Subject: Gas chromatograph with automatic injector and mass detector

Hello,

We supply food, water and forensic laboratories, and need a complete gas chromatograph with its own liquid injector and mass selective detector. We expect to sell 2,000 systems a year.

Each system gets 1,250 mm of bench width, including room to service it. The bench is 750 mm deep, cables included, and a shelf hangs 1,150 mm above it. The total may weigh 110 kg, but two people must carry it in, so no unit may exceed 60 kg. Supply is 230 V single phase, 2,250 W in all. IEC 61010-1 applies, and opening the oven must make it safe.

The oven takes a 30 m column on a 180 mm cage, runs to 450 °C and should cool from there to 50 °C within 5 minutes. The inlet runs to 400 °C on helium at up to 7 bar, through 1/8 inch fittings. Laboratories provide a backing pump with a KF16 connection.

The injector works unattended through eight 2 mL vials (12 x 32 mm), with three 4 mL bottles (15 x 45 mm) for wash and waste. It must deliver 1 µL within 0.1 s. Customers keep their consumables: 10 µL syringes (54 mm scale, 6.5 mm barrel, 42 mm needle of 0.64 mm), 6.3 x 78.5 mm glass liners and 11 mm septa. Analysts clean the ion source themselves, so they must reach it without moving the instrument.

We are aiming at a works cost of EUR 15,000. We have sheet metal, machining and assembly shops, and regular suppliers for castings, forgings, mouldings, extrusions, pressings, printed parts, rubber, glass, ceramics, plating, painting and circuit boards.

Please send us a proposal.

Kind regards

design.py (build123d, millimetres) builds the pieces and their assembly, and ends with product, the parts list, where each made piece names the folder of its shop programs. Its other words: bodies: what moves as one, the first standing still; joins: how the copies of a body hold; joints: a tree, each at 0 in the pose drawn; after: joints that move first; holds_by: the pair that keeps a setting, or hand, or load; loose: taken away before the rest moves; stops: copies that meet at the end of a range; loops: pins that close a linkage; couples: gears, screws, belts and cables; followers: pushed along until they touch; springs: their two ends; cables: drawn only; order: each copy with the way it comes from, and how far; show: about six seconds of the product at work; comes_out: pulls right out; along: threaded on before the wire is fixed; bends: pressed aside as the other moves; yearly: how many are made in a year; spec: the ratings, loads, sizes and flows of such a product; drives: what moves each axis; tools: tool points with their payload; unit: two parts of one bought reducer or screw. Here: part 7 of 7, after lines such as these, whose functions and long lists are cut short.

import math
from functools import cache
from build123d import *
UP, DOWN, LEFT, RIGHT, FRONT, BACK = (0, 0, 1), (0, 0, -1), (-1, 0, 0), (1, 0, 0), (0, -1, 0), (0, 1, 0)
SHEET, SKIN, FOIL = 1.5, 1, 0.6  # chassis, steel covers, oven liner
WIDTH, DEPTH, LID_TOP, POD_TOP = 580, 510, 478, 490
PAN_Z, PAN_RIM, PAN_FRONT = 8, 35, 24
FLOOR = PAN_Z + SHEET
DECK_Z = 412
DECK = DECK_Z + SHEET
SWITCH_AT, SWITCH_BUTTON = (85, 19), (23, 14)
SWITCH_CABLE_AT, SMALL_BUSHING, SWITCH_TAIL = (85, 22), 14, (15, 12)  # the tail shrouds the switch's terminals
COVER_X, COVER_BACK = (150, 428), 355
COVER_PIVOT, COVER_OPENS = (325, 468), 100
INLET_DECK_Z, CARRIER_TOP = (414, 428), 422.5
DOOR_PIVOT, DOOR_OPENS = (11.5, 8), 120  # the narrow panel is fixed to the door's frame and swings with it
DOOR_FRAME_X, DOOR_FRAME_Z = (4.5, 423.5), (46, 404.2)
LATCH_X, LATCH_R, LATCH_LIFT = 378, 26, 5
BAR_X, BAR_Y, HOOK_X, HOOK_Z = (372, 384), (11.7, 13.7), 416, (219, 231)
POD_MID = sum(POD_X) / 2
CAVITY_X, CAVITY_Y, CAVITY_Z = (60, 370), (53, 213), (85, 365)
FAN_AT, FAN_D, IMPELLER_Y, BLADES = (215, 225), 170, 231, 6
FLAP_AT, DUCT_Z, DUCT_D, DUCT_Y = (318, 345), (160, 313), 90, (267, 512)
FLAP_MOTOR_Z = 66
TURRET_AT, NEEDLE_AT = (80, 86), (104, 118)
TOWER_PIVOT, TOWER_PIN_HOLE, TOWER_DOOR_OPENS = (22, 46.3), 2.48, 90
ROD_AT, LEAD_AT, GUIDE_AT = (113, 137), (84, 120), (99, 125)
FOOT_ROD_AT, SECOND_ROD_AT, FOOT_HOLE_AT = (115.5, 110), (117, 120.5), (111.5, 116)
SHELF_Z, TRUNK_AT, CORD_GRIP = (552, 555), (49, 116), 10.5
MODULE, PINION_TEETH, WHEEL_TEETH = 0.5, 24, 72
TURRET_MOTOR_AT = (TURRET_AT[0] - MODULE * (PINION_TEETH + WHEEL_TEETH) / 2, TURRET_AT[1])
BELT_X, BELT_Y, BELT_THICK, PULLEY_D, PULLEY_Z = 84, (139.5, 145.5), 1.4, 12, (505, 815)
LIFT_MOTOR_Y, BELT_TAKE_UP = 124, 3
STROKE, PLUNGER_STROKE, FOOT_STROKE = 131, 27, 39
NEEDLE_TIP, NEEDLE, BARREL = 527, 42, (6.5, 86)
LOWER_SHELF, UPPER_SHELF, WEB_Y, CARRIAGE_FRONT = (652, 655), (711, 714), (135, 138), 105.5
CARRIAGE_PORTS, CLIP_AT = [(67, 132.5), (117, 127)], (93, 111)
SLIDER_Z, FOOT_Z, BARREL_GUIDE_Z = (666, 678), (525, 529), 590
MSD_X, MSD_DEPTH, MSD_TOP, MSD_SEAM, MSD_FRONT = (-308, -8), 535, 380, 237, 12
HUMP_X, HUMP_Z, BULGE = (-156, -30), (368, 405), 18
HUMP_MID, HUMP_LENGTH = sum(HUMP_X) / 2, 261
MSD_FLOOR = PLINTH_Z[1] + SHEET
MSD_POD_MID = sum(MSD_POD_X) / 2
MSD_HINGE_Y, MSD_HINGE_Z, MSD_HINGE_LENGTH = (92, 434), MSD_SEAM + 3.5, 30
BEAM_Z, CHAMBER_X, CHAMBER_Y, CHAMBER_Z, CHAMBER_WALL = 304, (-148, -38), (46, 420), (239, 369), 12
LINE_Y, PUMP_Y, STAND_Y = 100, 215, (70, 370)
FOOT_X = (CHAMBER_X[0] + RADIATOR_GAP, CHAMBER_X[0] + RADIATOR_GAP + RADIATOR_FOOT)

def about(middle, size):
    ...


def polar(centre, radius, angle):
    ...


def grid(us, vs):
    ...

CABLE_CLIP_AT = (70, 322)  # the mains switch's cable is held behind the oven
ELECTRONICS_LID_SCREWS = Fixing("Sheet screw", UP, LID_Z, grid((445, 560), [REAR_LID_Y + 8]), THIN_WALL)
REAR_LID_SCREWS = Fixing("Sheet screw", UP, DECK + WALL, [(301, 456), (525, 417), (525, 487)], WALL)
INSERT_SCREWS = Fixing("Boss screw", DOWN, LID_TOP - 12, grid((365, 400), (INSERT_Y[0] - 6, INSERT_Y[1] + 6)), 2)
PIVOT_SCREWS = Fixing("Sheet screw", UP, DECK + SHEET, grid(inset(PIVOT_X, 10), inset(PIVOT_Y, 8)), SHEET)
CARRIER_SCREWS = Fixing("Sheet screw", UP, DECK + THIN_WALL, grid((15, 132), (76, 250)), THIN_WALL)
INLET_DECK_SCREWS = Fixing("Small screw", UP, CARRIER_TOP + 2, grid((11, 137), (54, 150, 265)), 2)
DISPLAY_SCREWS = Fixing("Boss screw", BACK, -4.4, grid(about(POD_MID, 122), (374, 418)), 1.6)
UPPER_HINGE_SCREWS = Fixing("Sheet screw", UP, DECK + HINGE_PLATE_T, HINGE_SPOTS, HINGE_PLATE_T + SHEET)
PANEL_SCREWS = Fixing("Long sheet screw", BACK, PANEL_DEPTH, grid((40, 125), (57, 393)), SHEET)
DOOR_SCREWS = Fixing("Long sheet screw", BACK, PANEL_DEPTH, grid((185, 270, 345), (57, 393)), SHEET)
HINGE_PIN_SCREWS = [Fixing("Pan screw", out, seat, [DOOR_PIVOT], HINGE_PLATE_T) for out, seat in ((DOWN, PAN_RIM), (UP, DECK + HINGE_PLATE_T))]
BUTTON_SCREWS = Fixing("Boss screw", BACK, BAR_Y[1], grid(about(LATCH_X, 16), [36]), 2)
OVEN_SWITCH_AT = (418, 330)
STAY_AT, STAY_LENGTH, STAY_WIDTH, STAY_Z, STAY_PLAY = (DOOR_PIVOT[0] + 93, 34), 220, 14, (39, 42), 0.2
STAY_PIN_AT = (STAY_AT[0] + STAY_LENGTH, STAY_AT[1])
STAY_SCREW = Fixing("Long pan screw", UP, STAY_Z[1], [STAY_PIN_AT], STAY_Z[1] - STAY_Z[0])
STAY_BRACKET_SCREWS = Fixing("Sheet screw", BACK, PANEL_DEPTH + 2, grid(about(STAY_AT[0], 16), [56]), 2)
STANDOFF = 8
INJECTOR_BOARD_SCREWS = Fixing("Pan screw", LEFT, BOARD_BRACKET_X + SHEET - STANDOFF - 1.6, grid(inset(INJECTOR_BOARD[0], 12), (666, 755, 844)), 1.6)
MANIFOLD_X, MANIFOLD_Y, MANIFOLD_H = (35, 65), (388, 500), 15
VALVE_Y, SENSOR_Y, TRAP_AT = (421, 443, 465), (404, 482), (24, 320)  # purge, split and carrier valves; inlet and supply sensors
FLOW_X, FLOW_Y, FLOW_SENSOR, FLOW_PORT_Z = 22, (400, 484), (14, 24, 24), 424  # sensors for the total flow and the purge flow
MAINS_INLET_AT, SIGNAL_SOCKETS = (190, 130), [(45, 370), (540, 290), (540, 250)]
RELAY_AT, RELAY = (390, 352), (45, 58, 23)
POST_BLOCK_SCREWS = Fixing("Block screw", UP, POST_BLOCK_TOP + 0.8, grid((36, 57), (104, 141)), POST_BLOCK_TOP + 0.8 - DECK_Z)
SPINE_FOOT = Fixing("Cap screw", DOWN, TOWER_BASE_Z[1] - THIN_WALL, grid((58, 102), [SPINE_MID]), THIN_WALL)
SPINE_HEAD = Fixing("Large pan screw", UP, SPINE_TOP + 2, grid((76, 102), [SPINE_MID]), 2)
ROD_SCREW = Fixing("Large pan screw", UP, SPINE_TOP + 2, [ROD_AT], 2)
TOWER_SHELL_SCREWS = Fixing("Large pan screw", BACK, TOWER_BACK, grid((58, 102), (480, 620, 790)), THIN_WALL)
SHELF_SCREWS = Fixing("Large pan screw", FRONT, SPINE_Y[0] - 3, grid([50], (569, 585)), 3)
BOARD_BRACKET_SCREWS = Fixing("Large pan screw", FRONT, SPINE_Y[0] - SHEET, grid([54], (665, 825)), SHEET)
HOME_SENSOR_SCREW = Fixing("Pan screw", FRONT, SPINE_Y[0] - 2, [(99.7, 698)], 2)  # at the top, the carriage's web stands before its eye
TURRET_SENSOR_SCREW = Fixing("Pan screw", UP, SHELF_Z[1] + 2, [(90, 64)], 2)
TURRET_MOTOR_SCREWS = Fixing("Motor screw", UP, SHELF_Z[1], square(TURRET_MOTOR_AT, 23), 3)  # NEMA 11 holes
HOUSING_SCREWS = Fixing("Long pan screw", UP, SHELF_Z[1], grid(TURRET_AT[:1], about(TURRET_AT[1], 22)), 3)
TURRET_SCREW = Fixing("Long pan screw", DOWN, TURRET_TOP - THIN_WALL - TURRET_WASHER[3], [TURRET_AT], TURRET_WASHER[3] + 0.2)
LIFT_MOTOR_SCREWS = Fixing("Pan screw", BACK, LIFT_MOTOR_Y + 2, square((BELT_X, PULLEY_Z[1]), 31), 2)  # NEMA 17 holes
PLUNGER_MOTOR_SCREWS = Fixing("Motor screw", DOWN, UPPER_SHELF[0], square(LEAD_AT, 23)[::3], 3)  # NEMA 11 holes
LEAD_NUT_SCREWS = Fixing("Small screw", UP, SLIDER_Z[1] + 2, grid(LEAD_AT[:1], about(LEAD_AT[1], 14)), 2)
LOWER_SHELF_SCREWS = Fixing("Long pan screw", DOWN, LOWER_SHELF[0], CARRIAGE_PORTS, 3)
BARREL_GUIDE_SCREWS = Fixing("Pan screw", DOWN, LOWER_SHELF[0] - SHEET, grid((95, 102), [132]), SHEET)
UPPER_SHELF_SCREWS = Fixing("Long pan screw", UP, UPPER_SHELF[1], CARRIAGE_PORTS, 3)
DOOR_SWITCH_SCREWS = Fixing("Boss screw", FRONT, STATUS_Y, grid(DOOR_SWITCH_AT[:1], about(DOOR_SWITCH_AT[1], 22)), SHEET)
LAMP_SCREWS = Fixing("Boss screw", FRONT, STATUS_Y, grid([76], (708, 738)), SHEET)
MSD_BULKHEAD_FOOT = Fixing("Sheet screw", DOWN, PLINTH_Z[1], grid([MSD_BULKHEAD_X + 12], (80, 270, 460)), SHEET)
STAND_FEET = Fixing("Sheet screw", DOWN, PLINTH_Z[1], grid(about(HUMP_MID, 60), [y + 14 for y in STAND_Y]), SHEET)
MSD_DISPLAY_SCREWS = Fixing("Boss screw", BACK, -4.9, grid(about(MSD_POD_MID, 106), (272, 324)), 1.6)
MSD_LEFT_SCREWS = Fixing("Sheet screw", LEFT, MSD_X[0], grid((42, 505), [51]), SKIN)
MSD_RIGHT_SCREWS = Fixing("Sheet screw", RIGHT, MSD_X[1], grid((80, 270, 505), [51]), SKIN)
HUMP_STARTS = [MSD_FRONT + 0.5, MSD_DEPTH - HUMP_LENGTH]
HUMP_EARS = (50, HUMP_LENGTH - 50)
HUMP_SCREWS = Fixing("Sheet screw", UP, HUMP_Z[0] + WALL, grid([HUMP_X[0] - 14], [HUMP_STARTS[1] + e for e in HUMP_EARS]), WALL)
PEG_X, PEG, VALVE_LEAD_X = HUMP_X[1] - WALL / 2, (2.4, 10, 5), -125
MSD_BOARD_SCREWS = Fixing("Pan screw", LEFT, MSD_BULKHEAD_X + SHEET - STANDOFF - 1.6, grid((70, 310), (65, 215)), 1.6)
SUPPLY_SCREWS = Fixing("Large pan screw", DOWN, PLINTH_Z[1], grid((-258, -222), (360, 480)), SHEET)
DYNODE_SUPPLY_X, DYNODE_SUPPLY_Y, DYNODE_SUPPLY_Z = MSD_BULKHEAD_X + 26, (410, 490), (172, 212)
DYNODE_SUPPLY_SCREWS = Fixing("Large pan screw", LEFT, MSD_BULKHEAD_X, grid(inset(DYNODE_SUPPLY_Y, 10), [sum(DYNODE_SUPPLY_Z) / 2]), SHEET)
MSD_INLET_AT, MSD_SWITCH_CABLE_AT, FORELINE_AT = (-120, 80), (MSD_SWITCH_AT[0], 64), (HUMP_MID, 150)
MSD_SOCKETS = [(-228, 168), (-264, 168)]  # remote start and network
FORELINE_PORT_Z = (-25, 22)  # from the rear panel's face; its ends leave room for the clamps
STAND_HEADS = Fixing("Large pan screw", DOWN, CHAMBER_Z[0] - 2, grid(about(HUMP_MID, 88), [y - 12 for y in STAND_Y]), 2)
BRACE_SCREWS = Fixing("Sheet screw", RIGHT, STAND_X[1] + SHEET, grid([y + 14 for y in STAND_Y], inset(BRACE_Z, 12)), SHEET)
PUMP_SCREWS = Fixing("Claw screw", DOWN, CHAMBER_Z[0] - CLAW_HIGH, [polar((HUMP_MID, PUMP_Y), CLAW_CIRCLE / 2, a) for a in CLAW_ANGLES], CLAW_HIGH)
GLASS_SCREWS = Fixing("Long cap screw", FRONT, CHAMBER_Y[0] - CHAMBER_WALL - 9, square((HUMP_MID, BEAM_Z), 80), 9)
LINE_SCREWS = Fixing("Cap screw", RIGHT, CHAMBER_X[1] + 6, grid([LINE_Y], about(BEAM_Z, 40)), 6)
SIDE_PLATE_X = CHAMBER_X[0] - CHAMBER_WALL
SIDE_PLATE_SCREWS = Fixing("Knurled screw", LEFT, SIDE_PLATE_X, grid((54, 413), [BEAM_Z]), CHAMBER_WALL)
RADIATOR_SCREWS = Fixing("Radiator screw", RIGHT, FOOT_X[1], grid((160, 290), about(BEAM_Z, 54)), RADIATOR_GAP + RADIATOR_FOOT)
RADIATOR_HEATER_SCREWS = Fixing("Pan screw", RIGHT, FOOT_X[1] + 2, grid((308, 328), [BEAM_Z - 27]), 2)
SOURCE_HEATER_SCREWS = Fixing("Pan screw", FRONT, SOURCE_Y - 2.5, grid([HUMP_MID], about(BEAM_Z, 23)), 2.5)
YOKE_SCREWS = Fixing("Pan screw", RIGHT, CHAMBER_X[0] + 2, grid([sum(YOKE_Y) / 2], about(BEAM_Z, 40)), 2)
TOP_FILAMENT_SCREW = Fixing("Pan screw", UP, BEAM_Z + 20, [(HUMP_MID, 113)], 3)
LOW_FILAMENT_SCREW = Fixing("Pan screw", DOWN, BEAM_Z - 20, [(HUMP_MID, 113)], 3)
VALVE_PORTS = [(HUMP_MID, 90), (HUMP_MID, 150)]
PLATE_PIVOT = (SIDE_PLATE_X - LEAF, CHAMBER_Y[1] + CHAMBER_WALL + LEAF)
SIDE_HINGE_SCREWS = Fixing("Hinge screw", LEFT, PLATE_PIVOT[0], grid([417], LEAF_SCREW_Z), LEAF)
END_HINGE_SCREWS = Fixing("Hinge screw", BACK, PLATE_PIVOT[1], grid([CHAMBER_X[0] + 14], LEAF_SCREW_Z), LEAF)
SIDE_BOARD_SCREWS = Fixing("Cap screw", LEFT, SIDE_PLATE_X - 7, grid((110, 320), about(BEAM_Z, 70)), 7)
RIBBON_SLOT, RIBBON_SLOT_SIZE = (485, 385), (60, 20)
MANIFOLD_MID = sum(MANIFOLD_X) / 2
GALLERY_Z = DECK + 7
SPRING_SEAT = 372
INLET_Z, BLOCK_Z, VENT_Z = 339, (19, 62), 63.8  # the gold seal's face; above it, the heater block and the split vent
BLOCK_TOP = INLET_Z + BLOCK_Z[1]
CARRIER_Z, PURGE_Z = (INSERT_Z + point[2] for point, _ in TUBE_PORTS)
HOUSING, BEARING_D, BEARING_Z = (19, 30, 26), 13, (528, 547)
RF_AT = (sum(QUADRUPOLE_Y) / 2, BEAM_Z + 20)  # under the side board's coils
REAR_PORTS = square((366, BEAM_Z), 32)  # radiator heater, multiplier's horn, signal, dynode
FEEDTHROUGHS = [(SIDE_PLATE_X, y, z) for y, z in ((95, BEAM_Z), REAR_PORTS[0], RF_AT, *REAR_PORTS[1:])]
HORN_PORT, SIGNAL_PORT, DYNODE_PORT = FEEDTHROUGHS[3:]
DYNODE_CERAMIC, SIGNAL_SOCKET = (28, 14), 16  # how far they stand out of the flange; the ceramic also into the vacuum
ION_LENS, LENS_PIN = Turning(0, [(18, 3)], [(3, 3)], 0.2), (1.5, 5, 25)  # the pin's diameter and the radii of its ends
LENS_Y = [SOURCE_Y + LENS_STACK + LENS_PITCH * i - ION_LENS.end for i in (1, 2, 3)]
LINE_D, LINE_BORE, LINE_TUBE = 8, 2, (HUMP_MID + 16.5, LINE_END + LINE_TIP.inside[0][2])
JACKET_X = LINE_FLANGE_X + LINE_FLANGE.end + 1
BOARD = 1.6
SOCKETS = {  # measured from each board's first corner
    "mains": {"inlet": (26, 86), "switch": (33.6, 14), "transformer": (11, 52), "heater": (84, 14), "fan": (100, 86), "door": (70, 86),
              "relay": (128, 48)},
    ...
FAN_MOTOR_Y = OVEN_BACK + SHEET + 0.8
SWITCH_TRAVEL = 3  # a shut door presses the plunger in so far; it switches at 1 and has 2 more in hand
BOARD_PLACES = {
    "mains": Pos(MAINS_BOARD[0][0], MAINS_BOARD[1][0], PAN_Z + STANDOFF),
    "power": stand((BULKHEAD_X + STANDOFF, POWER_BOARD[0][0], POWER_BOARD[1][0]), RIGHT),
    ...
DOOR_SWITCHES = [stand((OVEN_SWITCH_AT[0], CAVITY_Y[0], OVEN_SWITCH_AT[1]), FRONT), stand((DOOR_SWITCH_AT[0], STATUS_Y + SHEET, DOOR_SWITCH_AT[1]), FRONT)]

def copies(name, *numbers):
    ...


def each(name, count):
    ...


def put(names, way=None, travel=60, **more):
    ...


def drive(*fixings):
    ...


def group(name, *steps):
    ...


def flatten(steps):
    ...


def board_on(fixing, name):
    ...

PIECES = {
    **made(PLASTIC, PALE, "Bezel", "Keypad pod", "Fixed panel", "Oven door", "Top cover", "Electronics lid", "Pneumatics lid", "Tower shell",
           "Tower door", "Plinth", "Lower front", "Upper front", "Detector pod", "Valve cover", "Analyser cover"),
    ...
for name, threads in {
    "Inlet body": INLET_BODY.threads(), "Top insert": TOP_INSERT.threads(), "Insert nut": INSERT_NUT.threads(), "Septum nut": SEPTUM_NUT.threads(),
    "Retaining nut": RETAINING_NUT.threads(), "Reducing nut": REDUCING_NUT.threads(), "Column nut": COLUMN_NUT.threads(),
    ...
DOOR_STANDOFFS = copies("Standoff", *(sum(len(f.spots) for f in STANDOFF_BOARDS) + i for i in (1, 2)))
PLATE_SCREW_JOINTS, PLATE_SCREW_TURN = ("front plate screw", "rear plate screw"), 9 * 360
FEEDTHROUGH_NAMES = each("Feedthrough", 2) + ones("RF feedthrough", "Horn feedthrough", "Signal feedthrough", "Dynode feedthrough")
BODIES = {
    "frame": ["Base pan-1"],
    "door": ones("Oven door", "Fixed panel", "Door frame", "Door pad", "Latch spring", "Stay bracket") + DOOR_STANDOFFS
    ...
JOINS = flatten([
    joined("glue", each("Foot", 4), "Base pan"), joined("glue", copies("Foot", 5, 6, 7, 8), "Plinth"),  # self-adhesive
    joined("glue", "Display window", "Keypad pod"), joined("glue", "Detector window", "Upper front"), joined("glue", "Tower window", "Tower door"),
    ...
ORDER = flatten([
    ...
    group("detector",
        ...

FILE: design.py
          group("main board", put("Detector bulkhead"), put(each("Detector bushing", 2), RIGHT, 10), board_on(MSD_BOARD_SCREWS, "Detector main board"),
                put("Dynode supply", RIGHT), drive(DYNODE_SUPPLY_SCREWS)),
          put("@main board", path=[[0, 0, 30], [-150, 0, 0]]), drive(MSD_BULKHEAD_FOOT),
          put("Detector supply", path=[[0, 0, 30], [-150, 0, 0]]), drive(SUPPLY_SCREWS),
          group("vacuum", put("Vacuum chamber"), put("Front end plate", FRONT), put("Rear end plate", BACK), put("Plate dowel", LEFT, 12),
                put("Glass seal", FRONT, 10), put("View glass", FRONT), put(each("Glass spacer", 4), FRONT, 10),
                group("glass frame", put("Glass frame"), put("Glass gasket", BACK)), put("@glass frame", FRONT), drive(GLASS_SCREWS),
                put(each("Valve seal", 2), UP, 5), put(["Vent valve", "Calibration valve"], UP, 12),
                group("pump ring", put("Centring ring"), put("Pump seal", DOWN, 10)), put("@pump ring", DOWN, 10), put("Turbo pump", DOWN),
                put(each("Pump claw", 4), DOWN, 30), drive(PUMP_SCREWS),
                put(each("Chamber stand", 2), DOWN), drive(STAND_HEADS), put("Stand brace", RIGHT), drive(BRACE_SCREWS),
                group("analyser", put("Side plate"), put(each("Feedthrough seal", len(FEEDTHROUGHS)), LEFT, 10), put(FEEDTHROUGH_NAMES, LEFT, 45),
                      put(each("Feedthrough nut", len(FEEDTHROUGHS)), RIGHT, 30), put("Magnet yoke", RIGHT), drive(YOKE_SCREWS),
                      put(each("Radiator spacer", 4), RIGHT, 10), put("Radiator", RIGHT, 90), drive(RADIATOR_SCREWS),
                      put("Radiator heater", path=[[3, 0, 0], [0, 0, -50]]), drive(RADIATOR_HEATER_SCREWS),
                      group("source", put("Source body"), put("Repeller", BACK, 70), put("Repeller washer", FRONT, 10), put("Repeller nut", FRONT, 10),
                            put("Source heater", FRONT, 15), drive(SOURCE_HEATER_SCREWS),
                            *[[put(f"Lens insulator-{i}", BACK, 35), group(f"lens {i}", put(f"Ion lens-{i}"), put(f"Lens pin-{i}", RIGHT, 8)),
                               put(f"@lens {i}", BACK, 35)] for i in (1, 2, 3)], put("Quadrupole ring-1", BACK, 10),
                            put("Filament-1", UP), put("Filament-2", DOWN), drive(TOP_FILAMENT_SCREW, LOW_FILAMENT_SCREW)),
                      put("@source", FRONT, 70), put("Quadrupole", BACK, 210), put("Quadrupole ring-2", BACK, 25), put("Multiplier", BACK, 20),
                      put(copies("Set screw", 5, 6), UP, 8), put(each("Spring plunger", 2), UP, 12), put(each("Source magnet", 2), RIGHT, 25),
                      put("Side plate seal", RIGHT, 100), put("Side board", LEFT), drive(SIDE_BOARD_SCREWS)),
                put("@analyser", LEFT, 100), drive(SIDE_PLATE_SCREWS), *[put([f"Plate hinge-{i}", f"Plate hinge leaf-{i}"], BACK) for i in (1, 2)],
                drive(SIDE_HINGE_SCREWS, END_HINGE_SCREWS),
                group("transfer line", put("Line tube"), put("Line flange", LEFT, 90), put("Line tip", RIGHT, 20), put("Line heater", DOWN, 30),
                      put("Line packing", RIGHT, 35),
                      put("Line seal", LEFT, 60)),
                put("@transfer line", RIGHT, 70), drive(LINE_SCREWS)),
          put("@vacuum", path=[[0, 0, 0.5], [0, 10, 0], [25, 0, 0], [0, 0, 30], [250, 0, 0]]), drive(STAND_FEET),
          put("Detector right side", RIGHT, 110), drive(MSD_RIGHT_SCREWS), put("Analyser cover", UP), drive(HUMP_SCREWS),
          group("left side", put("Detector side"), *[put([f"Cover hinge-{i}", f"Cover hinge leaf-{i}"], UP, 10) for i in (1, 2)],
                put("Detector top", LEFT, 30)),
          put("@left side", LEFT, 160), drive(MSD_LEFT_SCREWS), put("Valve cover", UP)),
    put("@detector", LEFT, 110),
    group("line nut", put("Column nut-2"), put("Ferrule-2", LEFT, 15)), put("@line nut", path=[[20, 0, 0], [0, -200, 0]]),
    group("door", put("Door frame"), put(DOOR_STANDOFFS, BACK, 12),
          group("latch", put("Latch bar"), put("Latch button", FRONT), drive(BUTTON_SCREWS), put("Latch spring", UP, 40)),
          put("@latch", FRONT, 70), put(["Oven door", "Fixed panel"], FRONT), drive(DOOR_SCREWS, PANEL_SCREWS),
          put("Stay bracket", BACK), drive(STAY_BRACKET_SCREWS), group("stay", put("Door stay"), put("Stay pin", DOWN, 15), drive(STAY_SCREW)),
          put("@stay", BACK), put("Stay pivot", UP, 10), put("Door pad", BACK, 70)),
    put("@door", path=[[0, 0, 13], [0, -100, 0]]),
    group("upper hinge", put("Hinge plate-2"), put("Hinge pin-2", DOWN, 10), drive(HINGE_PIN_SCREWS[1])), put("@upper hinge", UP, 20),
    drive(UPPER_HINGE_SCREWS),
    group("post block", put("Post block"), put("Locating pin", UP, 15)), put("@post block", UP), put(copies("Washer", 9, 10, 11, 12), UP, 10),
    drive(POST_BLOCK_SCREWS), put("Inlet carrier", UP), drive(CARRIER_SCREWS), put("Inlet deck", UP), drive(INLET_DECK_SCREWS),
    put("Mounting post", UP, 30),
    put(["Left pivot bracket", "Right pivot bracket"], UP), put("Clinch nut-9", LEFT, 5), put("Clinch nut-10", RIGHT, 5), drive(PIVOT_SCREWS),
    group("top cover", put("Top cover"), put("Cover insert", DOWN, 70), drive(INSERT_SCREWS)), put("@top cover", UP, 90), put("Cover pin-1", LEFT, 12),
    put("Cover pin-2", RIGHT, 12),
    put("Electronics lid", path=[[4, 0, 0], [0, 0, 90]]), drive(ELECTRONICS_LID_SCREWS), put("Pneumatics lid", UP, 90), drive(REAR_LID_SCREWS),
    group("tower",
          put("Spine"), put("Home sensor-2", FRONT), drive(HOME_SENSOR_SCREW), put("Idler", FRONT), put("Idler screw", FRONT, 25),

          group("carriage", put("Carriage"), put("Bush-1", DOWN, 12), put("Bush-2", UP, 12), put(["Belt key", "Guide shoe"], UP, 60),
                group("syringe shelf", put("Syringe shelf"), put("Guide pin", UP, 10)), put("@syringe shelf", DOWN, 70), drive(LOWER_SHELF_SCREWS),
                put("Barrel guide", DOWN), drive(BARREL_GUIDE_SCREWS),
                put(["Syringe barrel", "Syringe plunger"], UP, 190), put("Clip spacer", UP, 20),
                put("Syringe clip", FRONT, 20, turn={"at": [*CLIP_AT, LOWER_SHELF[1]], "axis": DOWN, "angle": 45}), put("Thumbscrew-2", UP, 12),
                group("slider", put("Plunger slider"), put("Lead nut", UP, 15), drive(LEAD_NUT_SCREWS)), put("@slider", UP), put("Plunger stop", UP, 15),
                group("plunger motor", put("Motor shelf"), put(["Plunger stator", "Lead screw"], UP), drive(PLUNGER_MOTOR_SCREWS)), put("@plunger motor", UP),
                drive(UPPER_SHELF_SCREWS),
                put("Thumbscrew-1", FRONT, 10), put(each("Foot rod", 2), UP, 200), put("Foot spring", DOWN, 135), put("Needle foot", DOWN, 10),
                put("Guide rod", UP, 290), put("Carriage stop-1", DOWN, 100), put("Carriage stop-2", UP, 150),
                put("Stop collar-1", DOWN, 100), put("Stop collar-2", UP, 150)),
          put("@carriage", path=[[0, 0, 205], [0, -70, 0]]),  # down the blade, with the belt hanging in its channel
          group("head", put("Head bracket"), put(["Lift stator", "Lift rotor"], FRONT, 30), put(LIFT_MOTOR_SCREWS.names[:2], BACK, 8),
                put("Lift pulley", BACK, 20), put("Set screw-4", RIGHT, 8)),
          put("@head", UP, 70), drive(SPINE_HEAD, ROD_SCREW), put("Belt", in_place="threaded"),
          put(LIFT_MOTOR_SCREWS.names[2:], BACK, 40),  # the motor is drawn up, and all four screws are tightened through the spine
          group("turret drive", put("Bearing housing"), put(["Bearing outer ring-1", "Bearing inner ring-1"], UP, 30), put("Bearing spacer", UP, 25),
                put("Shaft spacer", UP, 25),
                put(["Bearing outer ring-2", "Bearing inner ring-2"], UP, 10), put("Turret shelf", UP), drive(HOUSING_SCREWS), put("Cord grip", UP, 12),
                put(["Turret stator", "Turret rotor"], DOWN, 40), drive(TURRET_MOTOR_SCREWS), put("Home sensor-1", UP), drive(TURRET_SENSOR_SCREW),
                put("Turret shaft", DOWN, 50), put("Turret wheel", UP, 25), put("Set screw-2", RIGHT, 8), put("Turret pinion", UP, 20),
                put("Set screw-3", (*polar((0, 0), 1, -90 + 180 / PINION_TEETH), 0), 8)),
          put("@turret drive", FRONT, 120), drive(SHELF_SCREWS),
          group("turret", put("Turret"), put(each("Sample vial", 4) + each("Wash bottle", 3), UP, 30),
                put(each("Sample cap", 4) + each("Bottle cap", 3), UP, 10)),
          put("@turret", DOWN, 90), put("Turret washer", DOWN, 60), drive(TURRET_SCREW),
          group("tower base", put("Tower base"), put(each("Tower foot", 3), DOWN, 10)), put("@tower base", DOWN, 80), drive(SPINE_FOOT),
          group("injector board", put("Board bracket"), board_on(INJECTOR_BOARD_SCREWS, "Injector board"), put("Status lamps", BACK, 10), drive(LAMP_SCREWS),
                put(["Tower door switch", "Tower switch plunger"], BACK, 15), drive(DOOR_SWITCH_SCREWS)),
          put("@injector board", LEFT, 100), drive(BOARD_BRACKET_SCREWS),
          group("tower door", put("Tower door"), put("Tower window", BACK), put("Magnet", BACK, 10)), put("@tower door", FRONT),
          put("Tower pin-1", DOWN, 8), put("Tower pin-2", UP, 8), put("Tower shell", BACK, 130), drive(TOWER_SHELL_SCREWS)),
    put("@tower", UP, 130),
])

GREY, BLACK, GLASS_BRAID, EARTH, TUBE = "#8e9196 rubber", "black rubber", "#e9e4d6 cloth", "#a9b83a rubber", "stainless steel"


def socket(board, name, out=0):
    """A point over a board's socket; the key board and the injector board have theirs underneath."""
    height = -out if board in ("keys", "injector") else BOARD + out
    return tuple(round(v, 1) for v in (BOARD_PLACES[board] * Pos(*SOCKETS[board][name], height)).position)


def plug(board, name, out):
    return [socket(board, name, out), socket(board, name)]


def lead(board, name, out):
    return plug(board, name, out)[::-1]


def run(d, points, body="frame"):
    """Points and headings along straight runs whose corners are rounded to four diameters, where there is room."""
    points = [Vector(p) for p in points]
    through = []
    for i, (a, b) in enumerate(zip(points, points[1:])):
        way, length = (b - a).normalized(), (b - a).length
        first, last = i == 0, i == len(points) - 2
        ease = min(4 * d + 2, length / (1.05 if first or last else 2.1))
        through += [[body, [round(v, 1) for v in p], [round(v, 3) for v in way]] for p in (a + way * ease * (not first), b - way * ease * (not last))]
    return through


def cable(d, finish, *points, body="frame"):
    return {"d": d, "finish": finish, "through": run(d, points, body)}


def in_vacuum(d, *points, pin=(0, 0), through=0):
    """A wire of the analyser, from a pin of one of the feedthroughs."""
    _, y, z = FEEDTHROUGHS[through]
    return cable(d, "copper", *[(CHAMBER_X[0] + out, y + pin[0], z + pin[1]) for out in (10, 24)], *points, body="analyser")


def round_the_hinge(d, finish, port, out, *points):
    """From the frame, in a loop behind the side plate's hinges, to a feedthrough that stands out so far."""
    x, y, z = port
    return {"d": d, "finish": finish, "through": run(d, points) + run(d, [(x - out - 20, y, z), (x - out, y, z)], "analyser")}


def pair(d, finish, across, *points, leads=((), ())):
    """Two single wires side by side; across is the row of the socket's pins at the last point, 2.5 apart.
    Before the first point each may have a lead of its own."""
    points = [Vector(p) for p in points[::-1]]
    ways = [(b - a).normalized() for a, b in zip(points, points[1:])]
    aside = Vector(across) * 1.25
    shifts = [aside]
    for before, after in zip(ways, ways[1:]):
        turn = aside.dot(after) / (1 + before.dot(after))
        shifts.append(aside - before * turn)
        aside -= (before + after) * turn
    return [cable(d, finish, *[p + shift * hand for p, shift in zip(points, [*shifts, aside])], *own[::-1]) for hand, own in zip((1, -1), leads)]


def to_deck_slot(x, z, out, board, name):
    """From behind the top cover, down through the deck to a board."""
    end = socket(board, name, out)
    return [(x, 372, z), (end[0], 372, z), (end[0], RIBBON_SLOT[1], z - 14), (end[0], RIBBON_SLOT[1], end[2]), *plug(board, name, out)]


def from_valve(y, x, *points):
    """A tube from a valve's side port, and down toward the rear."""
    return cable(1.6, TUBE, (MANIFOLD_MID - 12, y, VALVE_Z), (x, y, VALVE_Z), (x, y + 12, 431), *points)


def flow_port(sensor, end, out=0):
    return FLOW_X, FLOW_Y[sensor] + end * (FLOW_SENSOR[1] / 2 + out), FLOW_PORT_Z


def from_manifold(y, radius, x, name):
    z = DECK + MANIFOLD_H + 15
    return [(MANIFOLD_MID + radius, y, z), (x, y, z), (x, 376, z), (socket("pneumatics", name)[0], 376, z),
            *plug("pneumatics", name, z - DECK_Z - STANDOFF - BOARD)]


def up_the_tower(name, out, *points):
    end = socket("injector", name, out)
    return [*points, (end[0], points[-1][1], end[2]), end, socket("injector", name)]


CHANNEL_Z, TUBE_Z, VALVE_Z = 419, INLET_DECK_Z[1] + 1.5, DECK + MANIFOLD_H + 10
# Supply rails
#   230 V 10 A: inlet, mains board, mains switch and back; fuses 12.5 A (ahead of the switch), 10 A (oven heater and fan)
#   and 4 A (transformer, whose own NTC limits its inrush)
#   40 V 2.5 A: transformer, rectifier and a 6.3 A fuse, ahead of the capacitor, on the power board, for the inlet heater
#   24 V 6 A: transformer, rectifier and fuse on the power board, for motors, valves, fans, relays and the tower
#   5 V 1 A: a converter on each of the logic and injector boards; 3.3 V 0.5 A: on the logic (also for the keys), power and pneumatics boards
#   Detector: 230 V 2 A from its own inlet and switch to its supply, which gives 24 V 12 A and 40 V 4 A to its main board
#   -10 kV 0.1 mA: the dynode supply, which the main board gives 24 V only while the pump is at speed; -3 kV 0.2 mA: on the side board;
#   both return through the earthed side plate
# Drives and inputs
#   Oven heater 7 A: a safety relay in each pole on the mains board, the solid-state relay on the base pan, "heater"; its Pt100: logic board, "oven"
#   Fan motor 0.8 A: the safety relays and the solid-state relay's second half, "fan"; flap stepper 0.8 A: A4988 on the power board, "flaps"
#   Oven door switch: mains board, "door", in series with both safety relays' coils, so it cuts live and neutral of heater and fan
#   Inlet heater 2.4 A: MOSFET on the power board, "inlet", through the cut-out on the inlet's flange; its Pt100: logic board, "inlet"
#   Three gas valves and the front cabinet fan: MOSFETs on the pneumatics board; pressure sensors: its converter, "inlet" and "supply"
#   Flow sensors: the same converter, "total" and "purge"; the carrier and purge valves hold these flows, the split valve the inlet's pressure
#   Rear cabinet fan: power board, "fan"; keys and display: logic board, "keys" and "display"
#   Turret 0.67 A, lift 1.2 A and plunger 0.67 A steppers: an A4988 each on the injector board, "turret", "lift" and "plunger",
#   which also brings the plunger's encoder; home sensors, lamps: the same board; the tower's door switch disables two drivers and
#   shorts the lift's step line, so that the lift keeps its holding current; "lift" also feeds the motor's brake, which shuts without current
#   Turbo pump, fan, line heater, calibration valve, display, side board, network and remote start: detector main board
#   Side board: filaments, repeller, lenses and source heater by the front feedthrough, the rods by the RF feedthrough,
#   the radiator heater by the rear one, the multiplier's horn by the horn feedthrough
#   Dynode: the dynode supply's screened lead to the dynode feedthrough; ion signal: a coaxial lead from its feedthrough to the main board
CABLES = [
    # Mains
    cable(7, BLACK, (190, DEPTH - 24, 130), (190, 455, 130), (261, 455, 130), (261, 478, 90), socket("mains", "inlet")),
    cable(3, EARTH, (198, DEPTH - 24, 124), (198, 470, 124), (222, 470, 100), (224, 488, 60), (224, 488, FLOOR + 0.8)),
    cable(8, BLACK, *lead("mains", "switch", 36), (240, 350, 53), (200, CABLE_CLIP_AT[1], FLOOR + 5), (32, CABLE_CLIP_AT[1], FLOOR + 5),
          (32, 260, FLOOR + 6), (170, 170, 18), (SWITCH_AT[0], 110, 22),  # with slack, so that the switch draws out
          (SWITCH_AT[0], PAN_FRONT + SWITCH_TAIL[1], 22)),
    cable(5, BLACK, *lead("mains", "transformer", 35), (201, 444, 52.6)),
    cable(6, GLASS_BRAID, *lead("mains", "heater", 50), (265, 406, 100), (265, 390, 242), (333, 380, 242), (333, 268, 242), (333, 228, 242), (310, 228, 263)),
    cable(7, BLACK, *lead("mains", "relay", 36), (RELAY_AT[0] - 12, 405, 53.6), (RELAY_AT[0] - 12, 372, 53.6), (RELAY_AT[0] - 12, 372, FLOOR + RELAY[2])),
    cable(5, BLACK, *lead("mains", "fan", 40), (335, 430, 85), (270, 430, 85), (240, 430, 140), (FAN_AT[0], 430, 200), (FAN_AT[0], FAN_MOTOR_Y + 92, 200)),
    cable(4, BLACK, (OVEN_SWITCH_AT[0], CAVITY_Y[0] + 12, 330), (421, 320, 330), (400, 478, 200), (400, 478, 92), *plug("mains", "door", 74.4)),
    # Power board
    cable(7, BLACK, (196, 383, 62), (250, 376, 76), (490, 380, 76), *plug("power", "transformer", 50)),
    cable(5, GREY, (RELAY_AT[0] + 14, 365, FLOOR + RELAY[2]), (RELAY_AT[0] + 14, 365, 52), (410, 393, 66), (475, 393, 66), (475, 360, 106), *plug("power", "mains", 34)),
    cable(4, GREY, (FLAP_AT[0] + 21, FLAP_AT[1], 45), (385, 345, 45), (400, 383, 61), (465, 383, 61), (465, 345, 130), *plug("power", "flaps", 24)),
    cable(6, GREY, *lead("power", "logic", 30), *plug("logic", "power", 30)),
    *pair(1.3, BLACK, BACK, (500, 422, 422), (500, 388, 422), (500, 388, 188), *plug("power", "fan", 59.4)),
    *pair(1.5, GLASS_BRAID, UP, (118, 134, CHANNEL_Z), (103, 150, CHANNEL_Z), (103, 286, CHANNEL_Z), (137, 286, 424),
          *to_deck_slot(137, 425, 48, "power", "inlet"),
          leads=([(115.5, 119, BLOCK_TOP), (119.5, 119, 404.5), (119.5, 119, 415)], [(130, 105.5, 417), (130, 105.5, 422), (128, 122, 422)])),
    cable(1.5, GLASS_BRAID, (115.5, 117, BLOCK_TOP), (119.5, 117, 404.5), (119.5, 117, 413), (122, 105.5, 424), (122, 105.5, 417)),  # heater to cut-out
    # Logic board
    *pair(1.2, GLASS_BRAID, UP, (92.5, 118, BLOCK_TOP), (88.5, 118, 404.5), (88.5, 118, CHANNEL_Z), (85, 150, CHANNEL_Z), (85, 283, CHANNEL_Z), (85, 283, 426),
          (141, 283, 427),
          *to_deck_slot(141, 428, 40, "logic", "inlet")),
    cable(3, GLASS_BRAID, (291, 216, 293), (294, 217, 308), (250, 225, 330), (250, 330, 330), (250, 365, 365), (295, 385, 388), (470, 385, 372),
          (470, 330, 244),
          *plug("logic", "oven", 29.4)),
    cable(5, GREY, *lead("pneumatics", "logic", 20), *to_deck_slot(225, 441.6, 27, "logic", "pneumatics")),
    cable(4, GREY, *lead("keys", "logic", 45), (480, 60, 280), *plug("logic", "keys", 39.4)),
    cable(4, GREY, (POD_MID, DISPLAY_SCREWS.seat, 376), (POD_MID, 45, 376), (480, 62, 335), *plug("logic", "display", 39.4)),
    cable(5, GREY, (45, DEPTH - 13, 370), (45, 440, 370), (370, 420, 398), (410, 385, 363), (510, 385, 363), (510, 340, 318), *plug("logic", "injector", 69.4)),
    *[cable(4, GREY, (x, DEPTH - 13, z), (x, 340, z), *plug("logic", name, 99.4)) for (x, z), name in zip(SIGNAL_SOCKETS[1:], ("remote", "computer"))],
    # Pneumatics
    *flatten([pair(1.2, BLACK, RIGHT, *from_manifold(y, 8, 74 + 4 * i, f"valve {i + 1}")) for i, y in enumerate(VALVE_Y)]),
    *[cable(3, BLACK, *from_manifold(y, 6, x, name)) for y, x, name in zip(SENSOR_Y, (69, 87), ("inlet", "supply"))],
    *pair(1.3, BLACK, RIGHT, (110, 352, 422), (110, 367, 422), (185, 378, 436), *plug("pneumatics", "fan", 14.4)),
    *[cable(3, BLACK, (FLOW_X, y, DECK + FLOW_SENSOR[2]), (FLOW_X, y, z), (72, 496, z), (socket("pneumatics", name)[0], 496, 440), *plug("pneumatics", name, 18.4))
      for y, z, name in zip(FLOW_Y, (468, 462), ("total", "purge"))],
    # The insert's two tubes lie free on the deck, so that it lifts off the liner and swings aside
    cable(1.6, TUBE, (104, 124, CARRIER_Z), (104, 134, CARRIER_Z), (104, 145, TUBE_Z), (92, 176, TUBE_Z), (66, 200, TUBE_Z), (66, 252, TUBE_Z),
          (66, 274, CHANNEL_Z), (66, 284, CHANNEL_Z),
          (58, 292, CHANNEL_Z), (58, 350, 436), (40, 364, 434), flow_port(0, -1, 12), flow_port(0, -1)),  # carrier gas
    cable(1.6, TUBE, (MANIFOLD_MID - 12, VALVE_Y[2], VALVE_Z), (18, VALVE_Y[2], VALVE_Z), (18, 440, VALVE_Z), flow_port(0, 1, 10), flow_port(0, 1)),
    cable(1.6, TUBE, (110, 118, PURGE_Z), (118, 118, PURGE_Z), (119, 127, 424), (117, 141, TUBE_Z), (97, 180, TUBE_Z), (71, 204, TUBE_Z),
          (71, 252, TUBE_Z), (71, 274, 423),
          (71, 284, 423), (54, 290, 423), (MANIFOLD_MID, 345, GALLERY_Z), (MANIFOLD_MID, MANIFOLD_Y[0] - 12, GALLERY_Z)),  # septum purge
    from_valve(VALVE_Y[0], 26, (26, 450, 431), flow_port(1, -1, 8), flow_port(1, -1)), cable(1.6, TUBE, flow_port(1, 1), flow_port(1, 1, 20)),
    cable(2, TUBE, (104, 126, INLET_Z + VENT_Z), (104, 133.5, INLET_Z + VENT_Z), (104, 133.5, 417.2), (72, 148, 417.2), (49, 160, 417.2), (49, 284, CHANNEL_Z),
          (24, 284, 422.5),
          (24, TRAP_AT[1] - 24, 422.5)),  # split vent
    cable(2, TUBE, (24, TRAP_AT[1] + 24, 422.5), (24, 362, 422.5), (4.5, 380, GALLERY_Z), (4.5, VALVE_Y[1], GALLERY_Z),
          (MANIFOLD_X[0] - 12, VALVE_Y[1], GALLERY_Z)),
    from_valve(VALVE_Y[1], 31, (31, 488, 431), (31, 500, 424), (31, DEPTH + 6, 424)),
    # The column's two ends
    cable(0.4, "copper", (*NEEDLE_AT, INLET_Z + 4), (*NEEDLE_AT, 270), (122, 160, 235), (126, 165, 222)),
    cable(0.4, "copper", (LINE_TUBE[0] - 3, LINE_Y, BEAM_Z), (130, LINE_Y, BEAM_Z), (175, 150, 306), (190, 162, 306)),
    # Tower
    cable(6, GREY, *lead("injector", "link", 22), (54, 124, 640), (*TRUNK_AT, 590), (*TRUNK_AT, 535), (40, 122, 514), (40, 122, 464),
          (-18, 122, 464), (-19, 175, 374), (-19, 570, 374),
          (45, 570, 370),
          (45, DEPTH + 5, 370)),
    cable(4, BLACK, (BELT_X - 21, 107, 820), socket("injector", "lift")),
    cable(4, BLACK, *up_the_tower("turret", 15, (56, 72, 535), (56, 54, 535), (56, 54, 575), (56, 66, 600))),
    cable(2, BLACK, *up_the_tower("turret home", 12, (90, 60, 557), (90, 55, 557), (90, 55, 580), (44, 66, 590))),
    cable(2, BLACK, *up_the_tower("carriage home", 27, (99.7, 145.5, 713), (99.7, 145.5, 765), (99.7, 132, 778), (59, 132, 778))),
    *pair(1.2, BLACK, BACK, *up_the_tower("door", 17, (62, 60.5, 712), (62, 72, 712))),
    cable(4, BLACK, *up_the_tower("lamps", 18, (88, 56.5, 755), (88, 68, 755), (50, 68, 770))),
    # An eight-core flexing ribbon, 10 wide and 1 thick, hangs in a loop that rolls with the carriage
    {"d": 1, "finish": GREY, "through": run(1, [*lead("injector", "plunger", 24), (56, 76, 792), (64, 76, 780), (64, 76, 650)])
     + run(1, [(64, 102, 730), (64, 102, 738), (64, 112, 738), (LEAD_AT[0] - 14, 112, 738)], "carriage")},
    # Detector
    cable(6, BLACK, (-120, 510, 80), (-120, 470, 80), (-170, 420, 85), (-170, 330, 85), (-240, 322, 85), (-240, 348, 85)),
    cable(3, EARTH, (-130, 510, 74), (-130, 485, 74), (-144, 485, 60), (-144, 485, MSD_FLOOR + 0.8)),
    cable(6, BLACK, (-264, 348, 55), (-264, 90, 55), (-225, 64, 55), (-225, 64, 19), (-225, 48, 19)),
    cable(6, GREY, (-255, 348, 145), (-255, 300, 145), (MSD_BOARD_SCREWS.seat, 300, 145)),
    cable(5, GREY, (MSD_BOARD_SCREWS.seat, 302, 180), (-235, 302, 180), (-235, 334, 174), (-165, 334, 174), (-160, PUMP_Y, 115), (HUMP_MID - 38, PUMP_Y, 115)),
    *pair(1.3, BLACK, UP, (MSD_BOARD_SCREWS.seat, 72, 125), (-222, 72, 125), (-222, 28, 125), (HUMP_MID - 46, 28, 125)),
    {"d": 4, "finish": GREY, "through": run(4, [(MSD_BOARD_SCREWS.seat, 190, 212), (-240, 190, 212), (-240, 490, 212), (-225, 490, 275)])
     + run(4, [(SIDE_BOARD_SCREWS.seat - 20, 335, BEAM_Z), (SIDE_BOARD_SCREWS.seat, 335, BEAM_Z)], "analyser")},  # it loops round the side plate's hinge
    *[cable(4, GREY, (x, MSD_DEPTH - SKIN - SHEET - deep, z), (x, 470, z), (x, 400, 200), (x, y, 200), (MSD_BOARD_SCREWS.seat, y, 200))
      for (x, z), deep, y in zip(MSD_SOCKETS, (12, 18), (304, 294))],
    cable(5, GREY, (SIGNAL_SOCKETS[1][0], DEPTH + 5, SIGNAL_SOCKETS[1][1]), (SIGNAL_SOCKETS[1][0], 585, SIGNAL_SOCKETS[1][1]), (SIGNAL_SOCKETS[1][0], 585, 6),
          (MSD_SOCKETS[0][0], 585, 6), (MSD_SOCKETS[0][0], 585, MSD_SOCKETS[0][1]), (MSD_SOCKETS[0][0], MSD_DEPTH + 3.5, MSD_SOCKETS[0][1])),  # remote start
    cable(4, GREY, (MSD_BOARD_SCREWS.seat, 100, 212), (-231, 100, 212), (-231, 30, 212), (-231, 30, 300), (MSD_POD_MID, MSD_DISPLAY_SCREWS.seat, 300)),
    cable(4, GLASS_BRAID, (MSD_BOARD_SCREWS.seat, 84, 165), (-226, 84, 165), (-226, 33, 200), (-22, 48, 215), (-18, LINE_Y, 240), (-18, LINE_Y, BEAM_Z - 11.5),
          (JACKET_X, LINE_Y, BEAM_Z - 11.5)),
    *pair(1.3, BLACK, UP, (MSD_BOARD_SCREWS.seat, 250, 212), (-225, 250, 212), (-225, 480, 222), (-205, 500, 250), (-130, 480, 330),
          (VALVE_LEAD_X, 450, 374), (VALVE_LEAD_X, 200, 374), (VALVE_LEAD_X, 150, 385), (VALVE_PORTS[1][0] - 11, 150, 385)),
    *[in_vacuum(0.8, (-118, 81 - i / 2, BEAM_Z + 23.5 * k), (HUMP_MID + i, 81 - i / 2, BEAM_Z + 23.5 * k), (HUMP_MID + i, 88, BEAM_Z + 23.5 * k),
                pin=(-2 - i / 3, 4.5 * k)) for i, k in grid((-3, 3), (-1, 1))],  # filaments
    in_vacuum(0.8, (-120, 75.5, BEAM_Z), (HUMP_MID - 1.5, 75.5, BEAM_Z), pin=(-5, 0)),  # repeller
    *[in_vacuum(0.8, (-122, 104, BEAM_Z + 27 + i), (-120, y + 1.5, BEAM_Z + 27 + i), (-62, y + 1.5, BEAM_Z + 27 + i), (-62, y + 1.5, BEAM_Z),
                (HUMP_MID + LENS_PIN[2], y + 1.5, BEAM_Z), pin=(5 - 1.5 * i, 1 + 1.5 * i)) for i, y in enumerate(LENS_Y)],  # lenses
    *[in_vacuum(1.2, (-120, 81, BEAM_Z - i), (HUMP_MID - 15, 81, BEAM_Z - i), pin=(2, 1 - i)) for i in (2.5, 4.5)],  # source heater
    *[in_vacuum(1, (HUMP_MID + 5.5 * i, RF_AT[0] + 6 * i, RF_AT[1] + 6), (HUMP_MID + 5.5 * i, RF_AT[0] + 6 * i, BEAM_Z + 14), pin=(3 * i, 4), through=2)
      for i in (-1, 1)],  # the two pairs of rods
    *[cable(d, finish, (x + start, y, z), (HUMP_MID - 22, y, z), body="analyser") for d, finish, start, (x, y, z) in (
        (1.2, "copper", 22, HORN_PORT), (2.5, TUBE, 22, SIGNAL_PORT), (1.6, "copper", 22 + DYNODE_CERAMIC[1], DYNODE_PORT))],  # multiplier
    *[cable(1.2, "copper", *[(x, REAR_PORTS[0][0], REAR_PORTS[0][1] + i) for x in (SIDE_PLATE_X + 22, FOOT_X[1] + 1)],
            (FOOT_X[1] + 1, 336, REAR_PORTS[0][1] + i), body="analyser") for i in about(0, 3)],  # radiator heater
    *pair(1.3, BLACK, UP, (MSD_BOARD_SCREWS.seat, 308, 168), (-222, 308, 168), (-222, 330, 164), (-186, 330, 164), (-186, 380, 185),
          (-186, DYNODE_SUPPLY_Y[0], 185)),
    round_the_hinge(5, "#b5482e rubber", DYNODE_PORT, DYNODE_CERAMIC[0], (-180, DYNODE_SUPPLY_Y[1], 200), (-180, 514, 200), (-180, 514, 270), (-200, 505, 315)),
    round_the_hinge(3, BLACK, SIGNAL_PORT, SIGNAL_SOCKET, (MSD_BOARD_SCREWS.seat, 280, 216), (-230, 280, 216), (-230, 500, 224), (-214, 500, 270)),
    cable(20, "clear", (HUMP_MID, PUMP_Y + 58, FORELINE_AT[1]), (HUMP_MID, MSD_DEPTH - SKIN + FORELINE_PORT_Z[0], FORELINE_AT[1])),  # foreline hose
]

product = {
    "name": "Gas chromatograph with injector tower and mass detector",
    "yearly": 2000,
    "pieces": PIECES,
    "bodies": BODIES,
    "joins": JOINS,
    "joints": [
        {"name": "turret", "type": "hinge", "on": "frame", "moves": "turret", "at": [*TURRET_AT, BEARING_Z[0]], "axis": UP, "range": [-180, 180]},
        {"name": "turret rotor", "type": "hinge", "on": "frame", "moves": "turret rotor", "at": [*TURRET_MOTOR_AT, SHELF_Z[0]], "axis": UP},
        {"name": "carriage", "type": "slide", "on": "frame", "moves": "carriage", "at": [*ROD_AT, 683], "axis": UP, "range": [-STROKE, 0]},
        {"name": "lift rotor", "type": "hinge", "on": "frame", "moves": "lift rotor", "at": [BELT_X, LIFT_MOTOR_Y, PULLEY_Z[1]], "axis": BACK},
        {"name": "idler", "type": "hinge", "on": "frame", "moves": "idler", "at": [BELT_X, sum(BELT_Y) / 2, PULLEY_Z[0]], "axis": BACK},
        {"name": "plunger", "type": "slide", "on": "carriage", "moves": "plunger", "at": [*GUIDE_AT, sum(SLIDER_Z) / 2], "axis": UP,
         "range": [0, PLUNGER_STROKE]},
        {"name": "lead screw", "type": "hinge", "on": "carriage", "moves": "lead screw", "at": [*LEAD_AT, UPPER_SHELF[1]], "axis": UP},
        {"name": "needle foot", "type": "slide", "on": "carriage", "moves": "needle foot", "at": [*FOOT_ROD_AT, 683], "axis": UP,
         "range": [0, FOOT_STROKE + 1]},
        {"name": "fan", "type": "hinge", "on": "frame", "moves": "fan", "at": [FAN_AT[0], FAN_MOTOR_Y, FAN_AT[1]], "axis": BACK},
        {"name": "flaps", "type": "hinge", "on": "frame", "moves": "flaps", "at": [*FLAP_AT, FLAP_MOTOR_Z], "axis": UP, "range": [0, 90]},
        {"name": "door", "type": "hinge", "on": "frame", "moves": "door", "at": [*DOOR_PIVOT, 225], "axis": DOWN, "range": [0, DOOR_OPENS],
         "after": {"latch": LATCH_LIFT}, "holds_by": ["Latch bar-1", "Latch strike-1"]},
        {"name": "stay", "type": "hinge", "on": "door", "moves": "stay", "at": [*STAY_AT, STAY_Z[1] + 1], "axis": UP},
        {"name": "latch", "type": "slide", "on": "door", "moves": "latch", "at": [LATCH_X, sum(BAR_Y) / 2, 225], "axis": UP, "range": [0, LATCH_LIFT]},
        *[{"name": name, "type": "slide", "on": "frame", "moves": name, "at": list(place.position), "axis": FRONT, "range": [0, SWITCH_TRAVEL]}
          for name, place in zip(("oven switch", "tower switch"), DOOR_SWITCHES)],
        {"name": "top cover", "type": "hinge", "on": "frame", "moves": "top cover", "at": [sum(COVER_X) / 2, *COVER_PIVOT], "axis": LEFT,
         "range": [0, COVER_OPENS], "holds_by": "hand"},
        {"name": "tower door", "type": "hinge", "on": "frame", "moves": "tower door", "at": [*TOWER_PIVOT, 755], "axis": DOWN, "range": [0, TOWER_DOOR_OPENS],
         "holds_by": ["Magnet-1", "Board bracket-1"]},
        {"name": "valve cover", "type": "slide", "on": "frame", "moves": "valve cover", "at": [PEG_X, HUMP_STARTS[0] + HUMP_EARS[0], HUMP_Z[0]],
         "axis": UP, "range": [0, 60], "loose": True},
        {"name": "detector top", "type": "hinge", "on": "frame", "moves": "detector top", "at": [MSD_X[0], sum(MSD_HINGE_Y) / 2, MSD_HINGE_Z],
         "axis": FRONT, "range": [0, 180], "holds_by": "hand"},
        *[{"name": name, "type": "screw", "on": "frame", "moves": name, "at": list(point), "axis": LEFT, "pitch": SIDE_PLATE_SCREWS.pitch,
           "range": [0, PLATE_SCREW_TURN], "comes_out": True, "after": {"detector top": 180}}
          for name, point in zip(PLATE_SCREW_JOINTS, SIDE_PLATE_SCREWS.points())],
        {"name": "analyser", "type": "hinge", "on": "frame", "moves": "analyser", "at": [*PLATE_PIVOT, BEAM_Z], "axis": DOWN, "range": [0, 90],
         "after": {"detector top": 180, **dict.fromkeys(PLATE_SCREW_JOINTS, PLATE_SCREW_TURN)}},
    ],
    "loops": [{"between": ["frame", "stay"], "type": "slot", "at": [*STAY_PIN_AT, PAN_RIM - SHEET / 2], "axis": UP, "along": RIGHT}],
    "stops": [
        {"joint": "door", "at": DOOR_OPENS, "between": ["Stay pin-1", "Base pan-1"]},
        {"joint": "carriage", "at": 0, "between": ["Motor shelf-1", "Carriage stop-2"]},
        {"joint": "carriage", "at": -STROKE, "between": ["Syringe shelf-1", "Carriage stop-1"]},
        {"joint": "plunger", "at": 0, "between": ["Syringe plunger-1", "Syringe barrel-1"]},
        {"joint": "plunger", "at": PLUNGER_STROKE, "between": ["Plunger slider-1", "Plunger stop-1"]},
        {"joint": "needle foot", "at": 0, "between": ["Foot rod-1", "Motor shelf-1"]},
        {"joint": "needle foot", "at": FOOT_STROKE + 1, "between": ["Needle foot-1", "Syringe barrel-1"]},
        {"joint": "latch", "at": 0, "between": ["Latch bar-1", "Door frame-1"]},
        {"joint": "latch", "at": LATCH_LIFT, "between": ["Latch bar-1", "Door frame-1"]},
        {"joint": "top cover", "at": 0, "between": ["Top cover-1", "Electronics lid-1"]},
        {"joint": "top cover", "at": COVER_OPENS, "between": ["Top cover-1", "Left pivot bracket-1"]},
        {"joint": "detector top", "at": 0, "between": ["Detector top-1", "Detector front frame-1"]},
        {"joint": "detector top", "at": 180, "between": ["Detector top-1", "Detector side-1"]},
        {"joint": "analyser", "at": 0, "between": ["Side plate-1", "Vacuum chamber-1"]},
        {"joint": "analyser", "at": 90, "between": ["Plate hinge leaf-1", "Plate hinge-1"]},
        {"joint": "flaps", "at": 0, "between": ["Flap stop screw-1", "Flap bracket-1"]},
    ],
    "couples": [
        {"follows": "turret rotor", "drive": "turret", "ratio": -WHEEL_TEETH / PINION_TEETH, "between": ["Turret pinion-1", "Turret wheel-1"]},
        {"follows": "lift rotor", "drive": "carriage", "ratio": -9, "between": ["Lift pulley-1", "Carriage-1"], "belt": "Belt-1"},
        {"follows": "idler", "drive": "lift rotor", "between": ["Idler-1", "Lift pulley-1"], "belt": "Belt-1"},
        {"follows": "lead screw", "drive": "plunger", "ratio": -180, "between": ["Lead screw-1", "Lead nut-1"], "unit": True},
    ],
    "followers": [{"joint": "needle foot", "between": ["Needle foot-1", "Septum nut-1", "Sample cap-3"], "toward": -1},
                  {"joint": "oven switch", "between": ["Oven switch plunger-1", "Door frame-1"], "toward": 1},
                  {"joint": "tower switch", "between": ["Tower switch plunger-1", "Tower door-1"], "toward": 1}],
    "bends": [["Septum-1", "Syringe barrel-1"]],

    "springs": [
        {"copy": "Latch spring-1", "from": ["latch", [LATCH_X, sum(BAR_Y) / 2, SPRING_SEAT]],
         "to": ["door", [LATCH_X, sum(BAR_Y) / 2, DOOR_FRAME_Z[1] - SHEET]]},
        {"copy": "Foot spring-1", "from": ["needle foot", [*FOOT_ROD_AT, FOOT_Z[1]]], "to": ["carriage", [*FOOT_ROD_AT, LOWER_SHELF[0]]]},
    ],
    "drives": [
        {"joint": "turret", "by": ["Turret stator-1", "Turret rotor-1"], "rated": 0.12, "peak": 0.17, "speed": 180},
        {"joint": "carriage", "by": ["Lift stator-1", "Lift rotor-1"], "rated": 30, "peak": 44, "speed": 600},
        {"joint": "plunger", "by": ["Plunger stator-1", "Lead screw-1"], "rated": 15, "peak": 50, "speed": 60},  # one microlitre in 0.09 s
        {"joint": "fan", "by": ["Fan stator-1", "Fan rotor-1"], "rated": 0.2, "peak": 0.3, "speed": 16800},
        {"joint": "flaps", "by": ["Flap stator-1", "Flap rotor-1"], "rated": 0.17, "peak": 0.25, "speed": 45},
    ],
    "tools": [{"on": "Syringe barrel-1", "at": [*NEEDLE_AT, NEEDLE_TIP], "payload_kg": 0.01}],
    "cables": CABLES,
    "order": ORDER,
    "show": [
        {"move": {"turret": 171.1, "fan": 720}, "seconds": 1},
        {"move": {"carriage": -60}, "seconds": 0.5},
        {"move": {"plunger": 20}, "seconds": 0.5},
        {"move": {"carriage": 0}, "seconds": 0.4},
        {"move": {"turret": 0}, "seconds": 0.8},
        {"move": {"carriage": -STROKE}, "seconds": 0.5},
        {"move": {"plunger": 0}, "seconds": 0.3},
        {"move": {"carriage": 0, "flaps": 90}, "seconds": 0.5},
        {"move": {"latch": LATCH_LIFT}, "seconds": 0.2},
        {"move": {"door": 100, "top cover": COVER_OPENS, "tower door": 85}, "seconds": 1.3},
    ],
    "spec": {"size": [888, None, 872], "grams": 91000, "volts": 230, "watts": 2250,
             "hot": {"Oven heater-1": 600, "Inlet heater-1": 400, "Line heater-1": 350, "Source heater-1": 300, "Radiator heater-1": 200},
             "flows": [{"of": "air", "in": [FLAP_AT[0], DEPTH - 10, DUCT_Z[0]], "out": [FLAP_AT[0], DEPTH - 10, DUCT_Z[1]], "open": {"flaps": 90},
                        "shut": {"flaps": 0}, "bore": 15},
                       {"of": "helium", "bar": 7, "in": [NEEDLE_AT[0], NEEDLE_AT[1] + 4, CARRIER_Z], "out": [*NEEDLE_AT, INLET_Z + 4], "bore": 1}]},
}
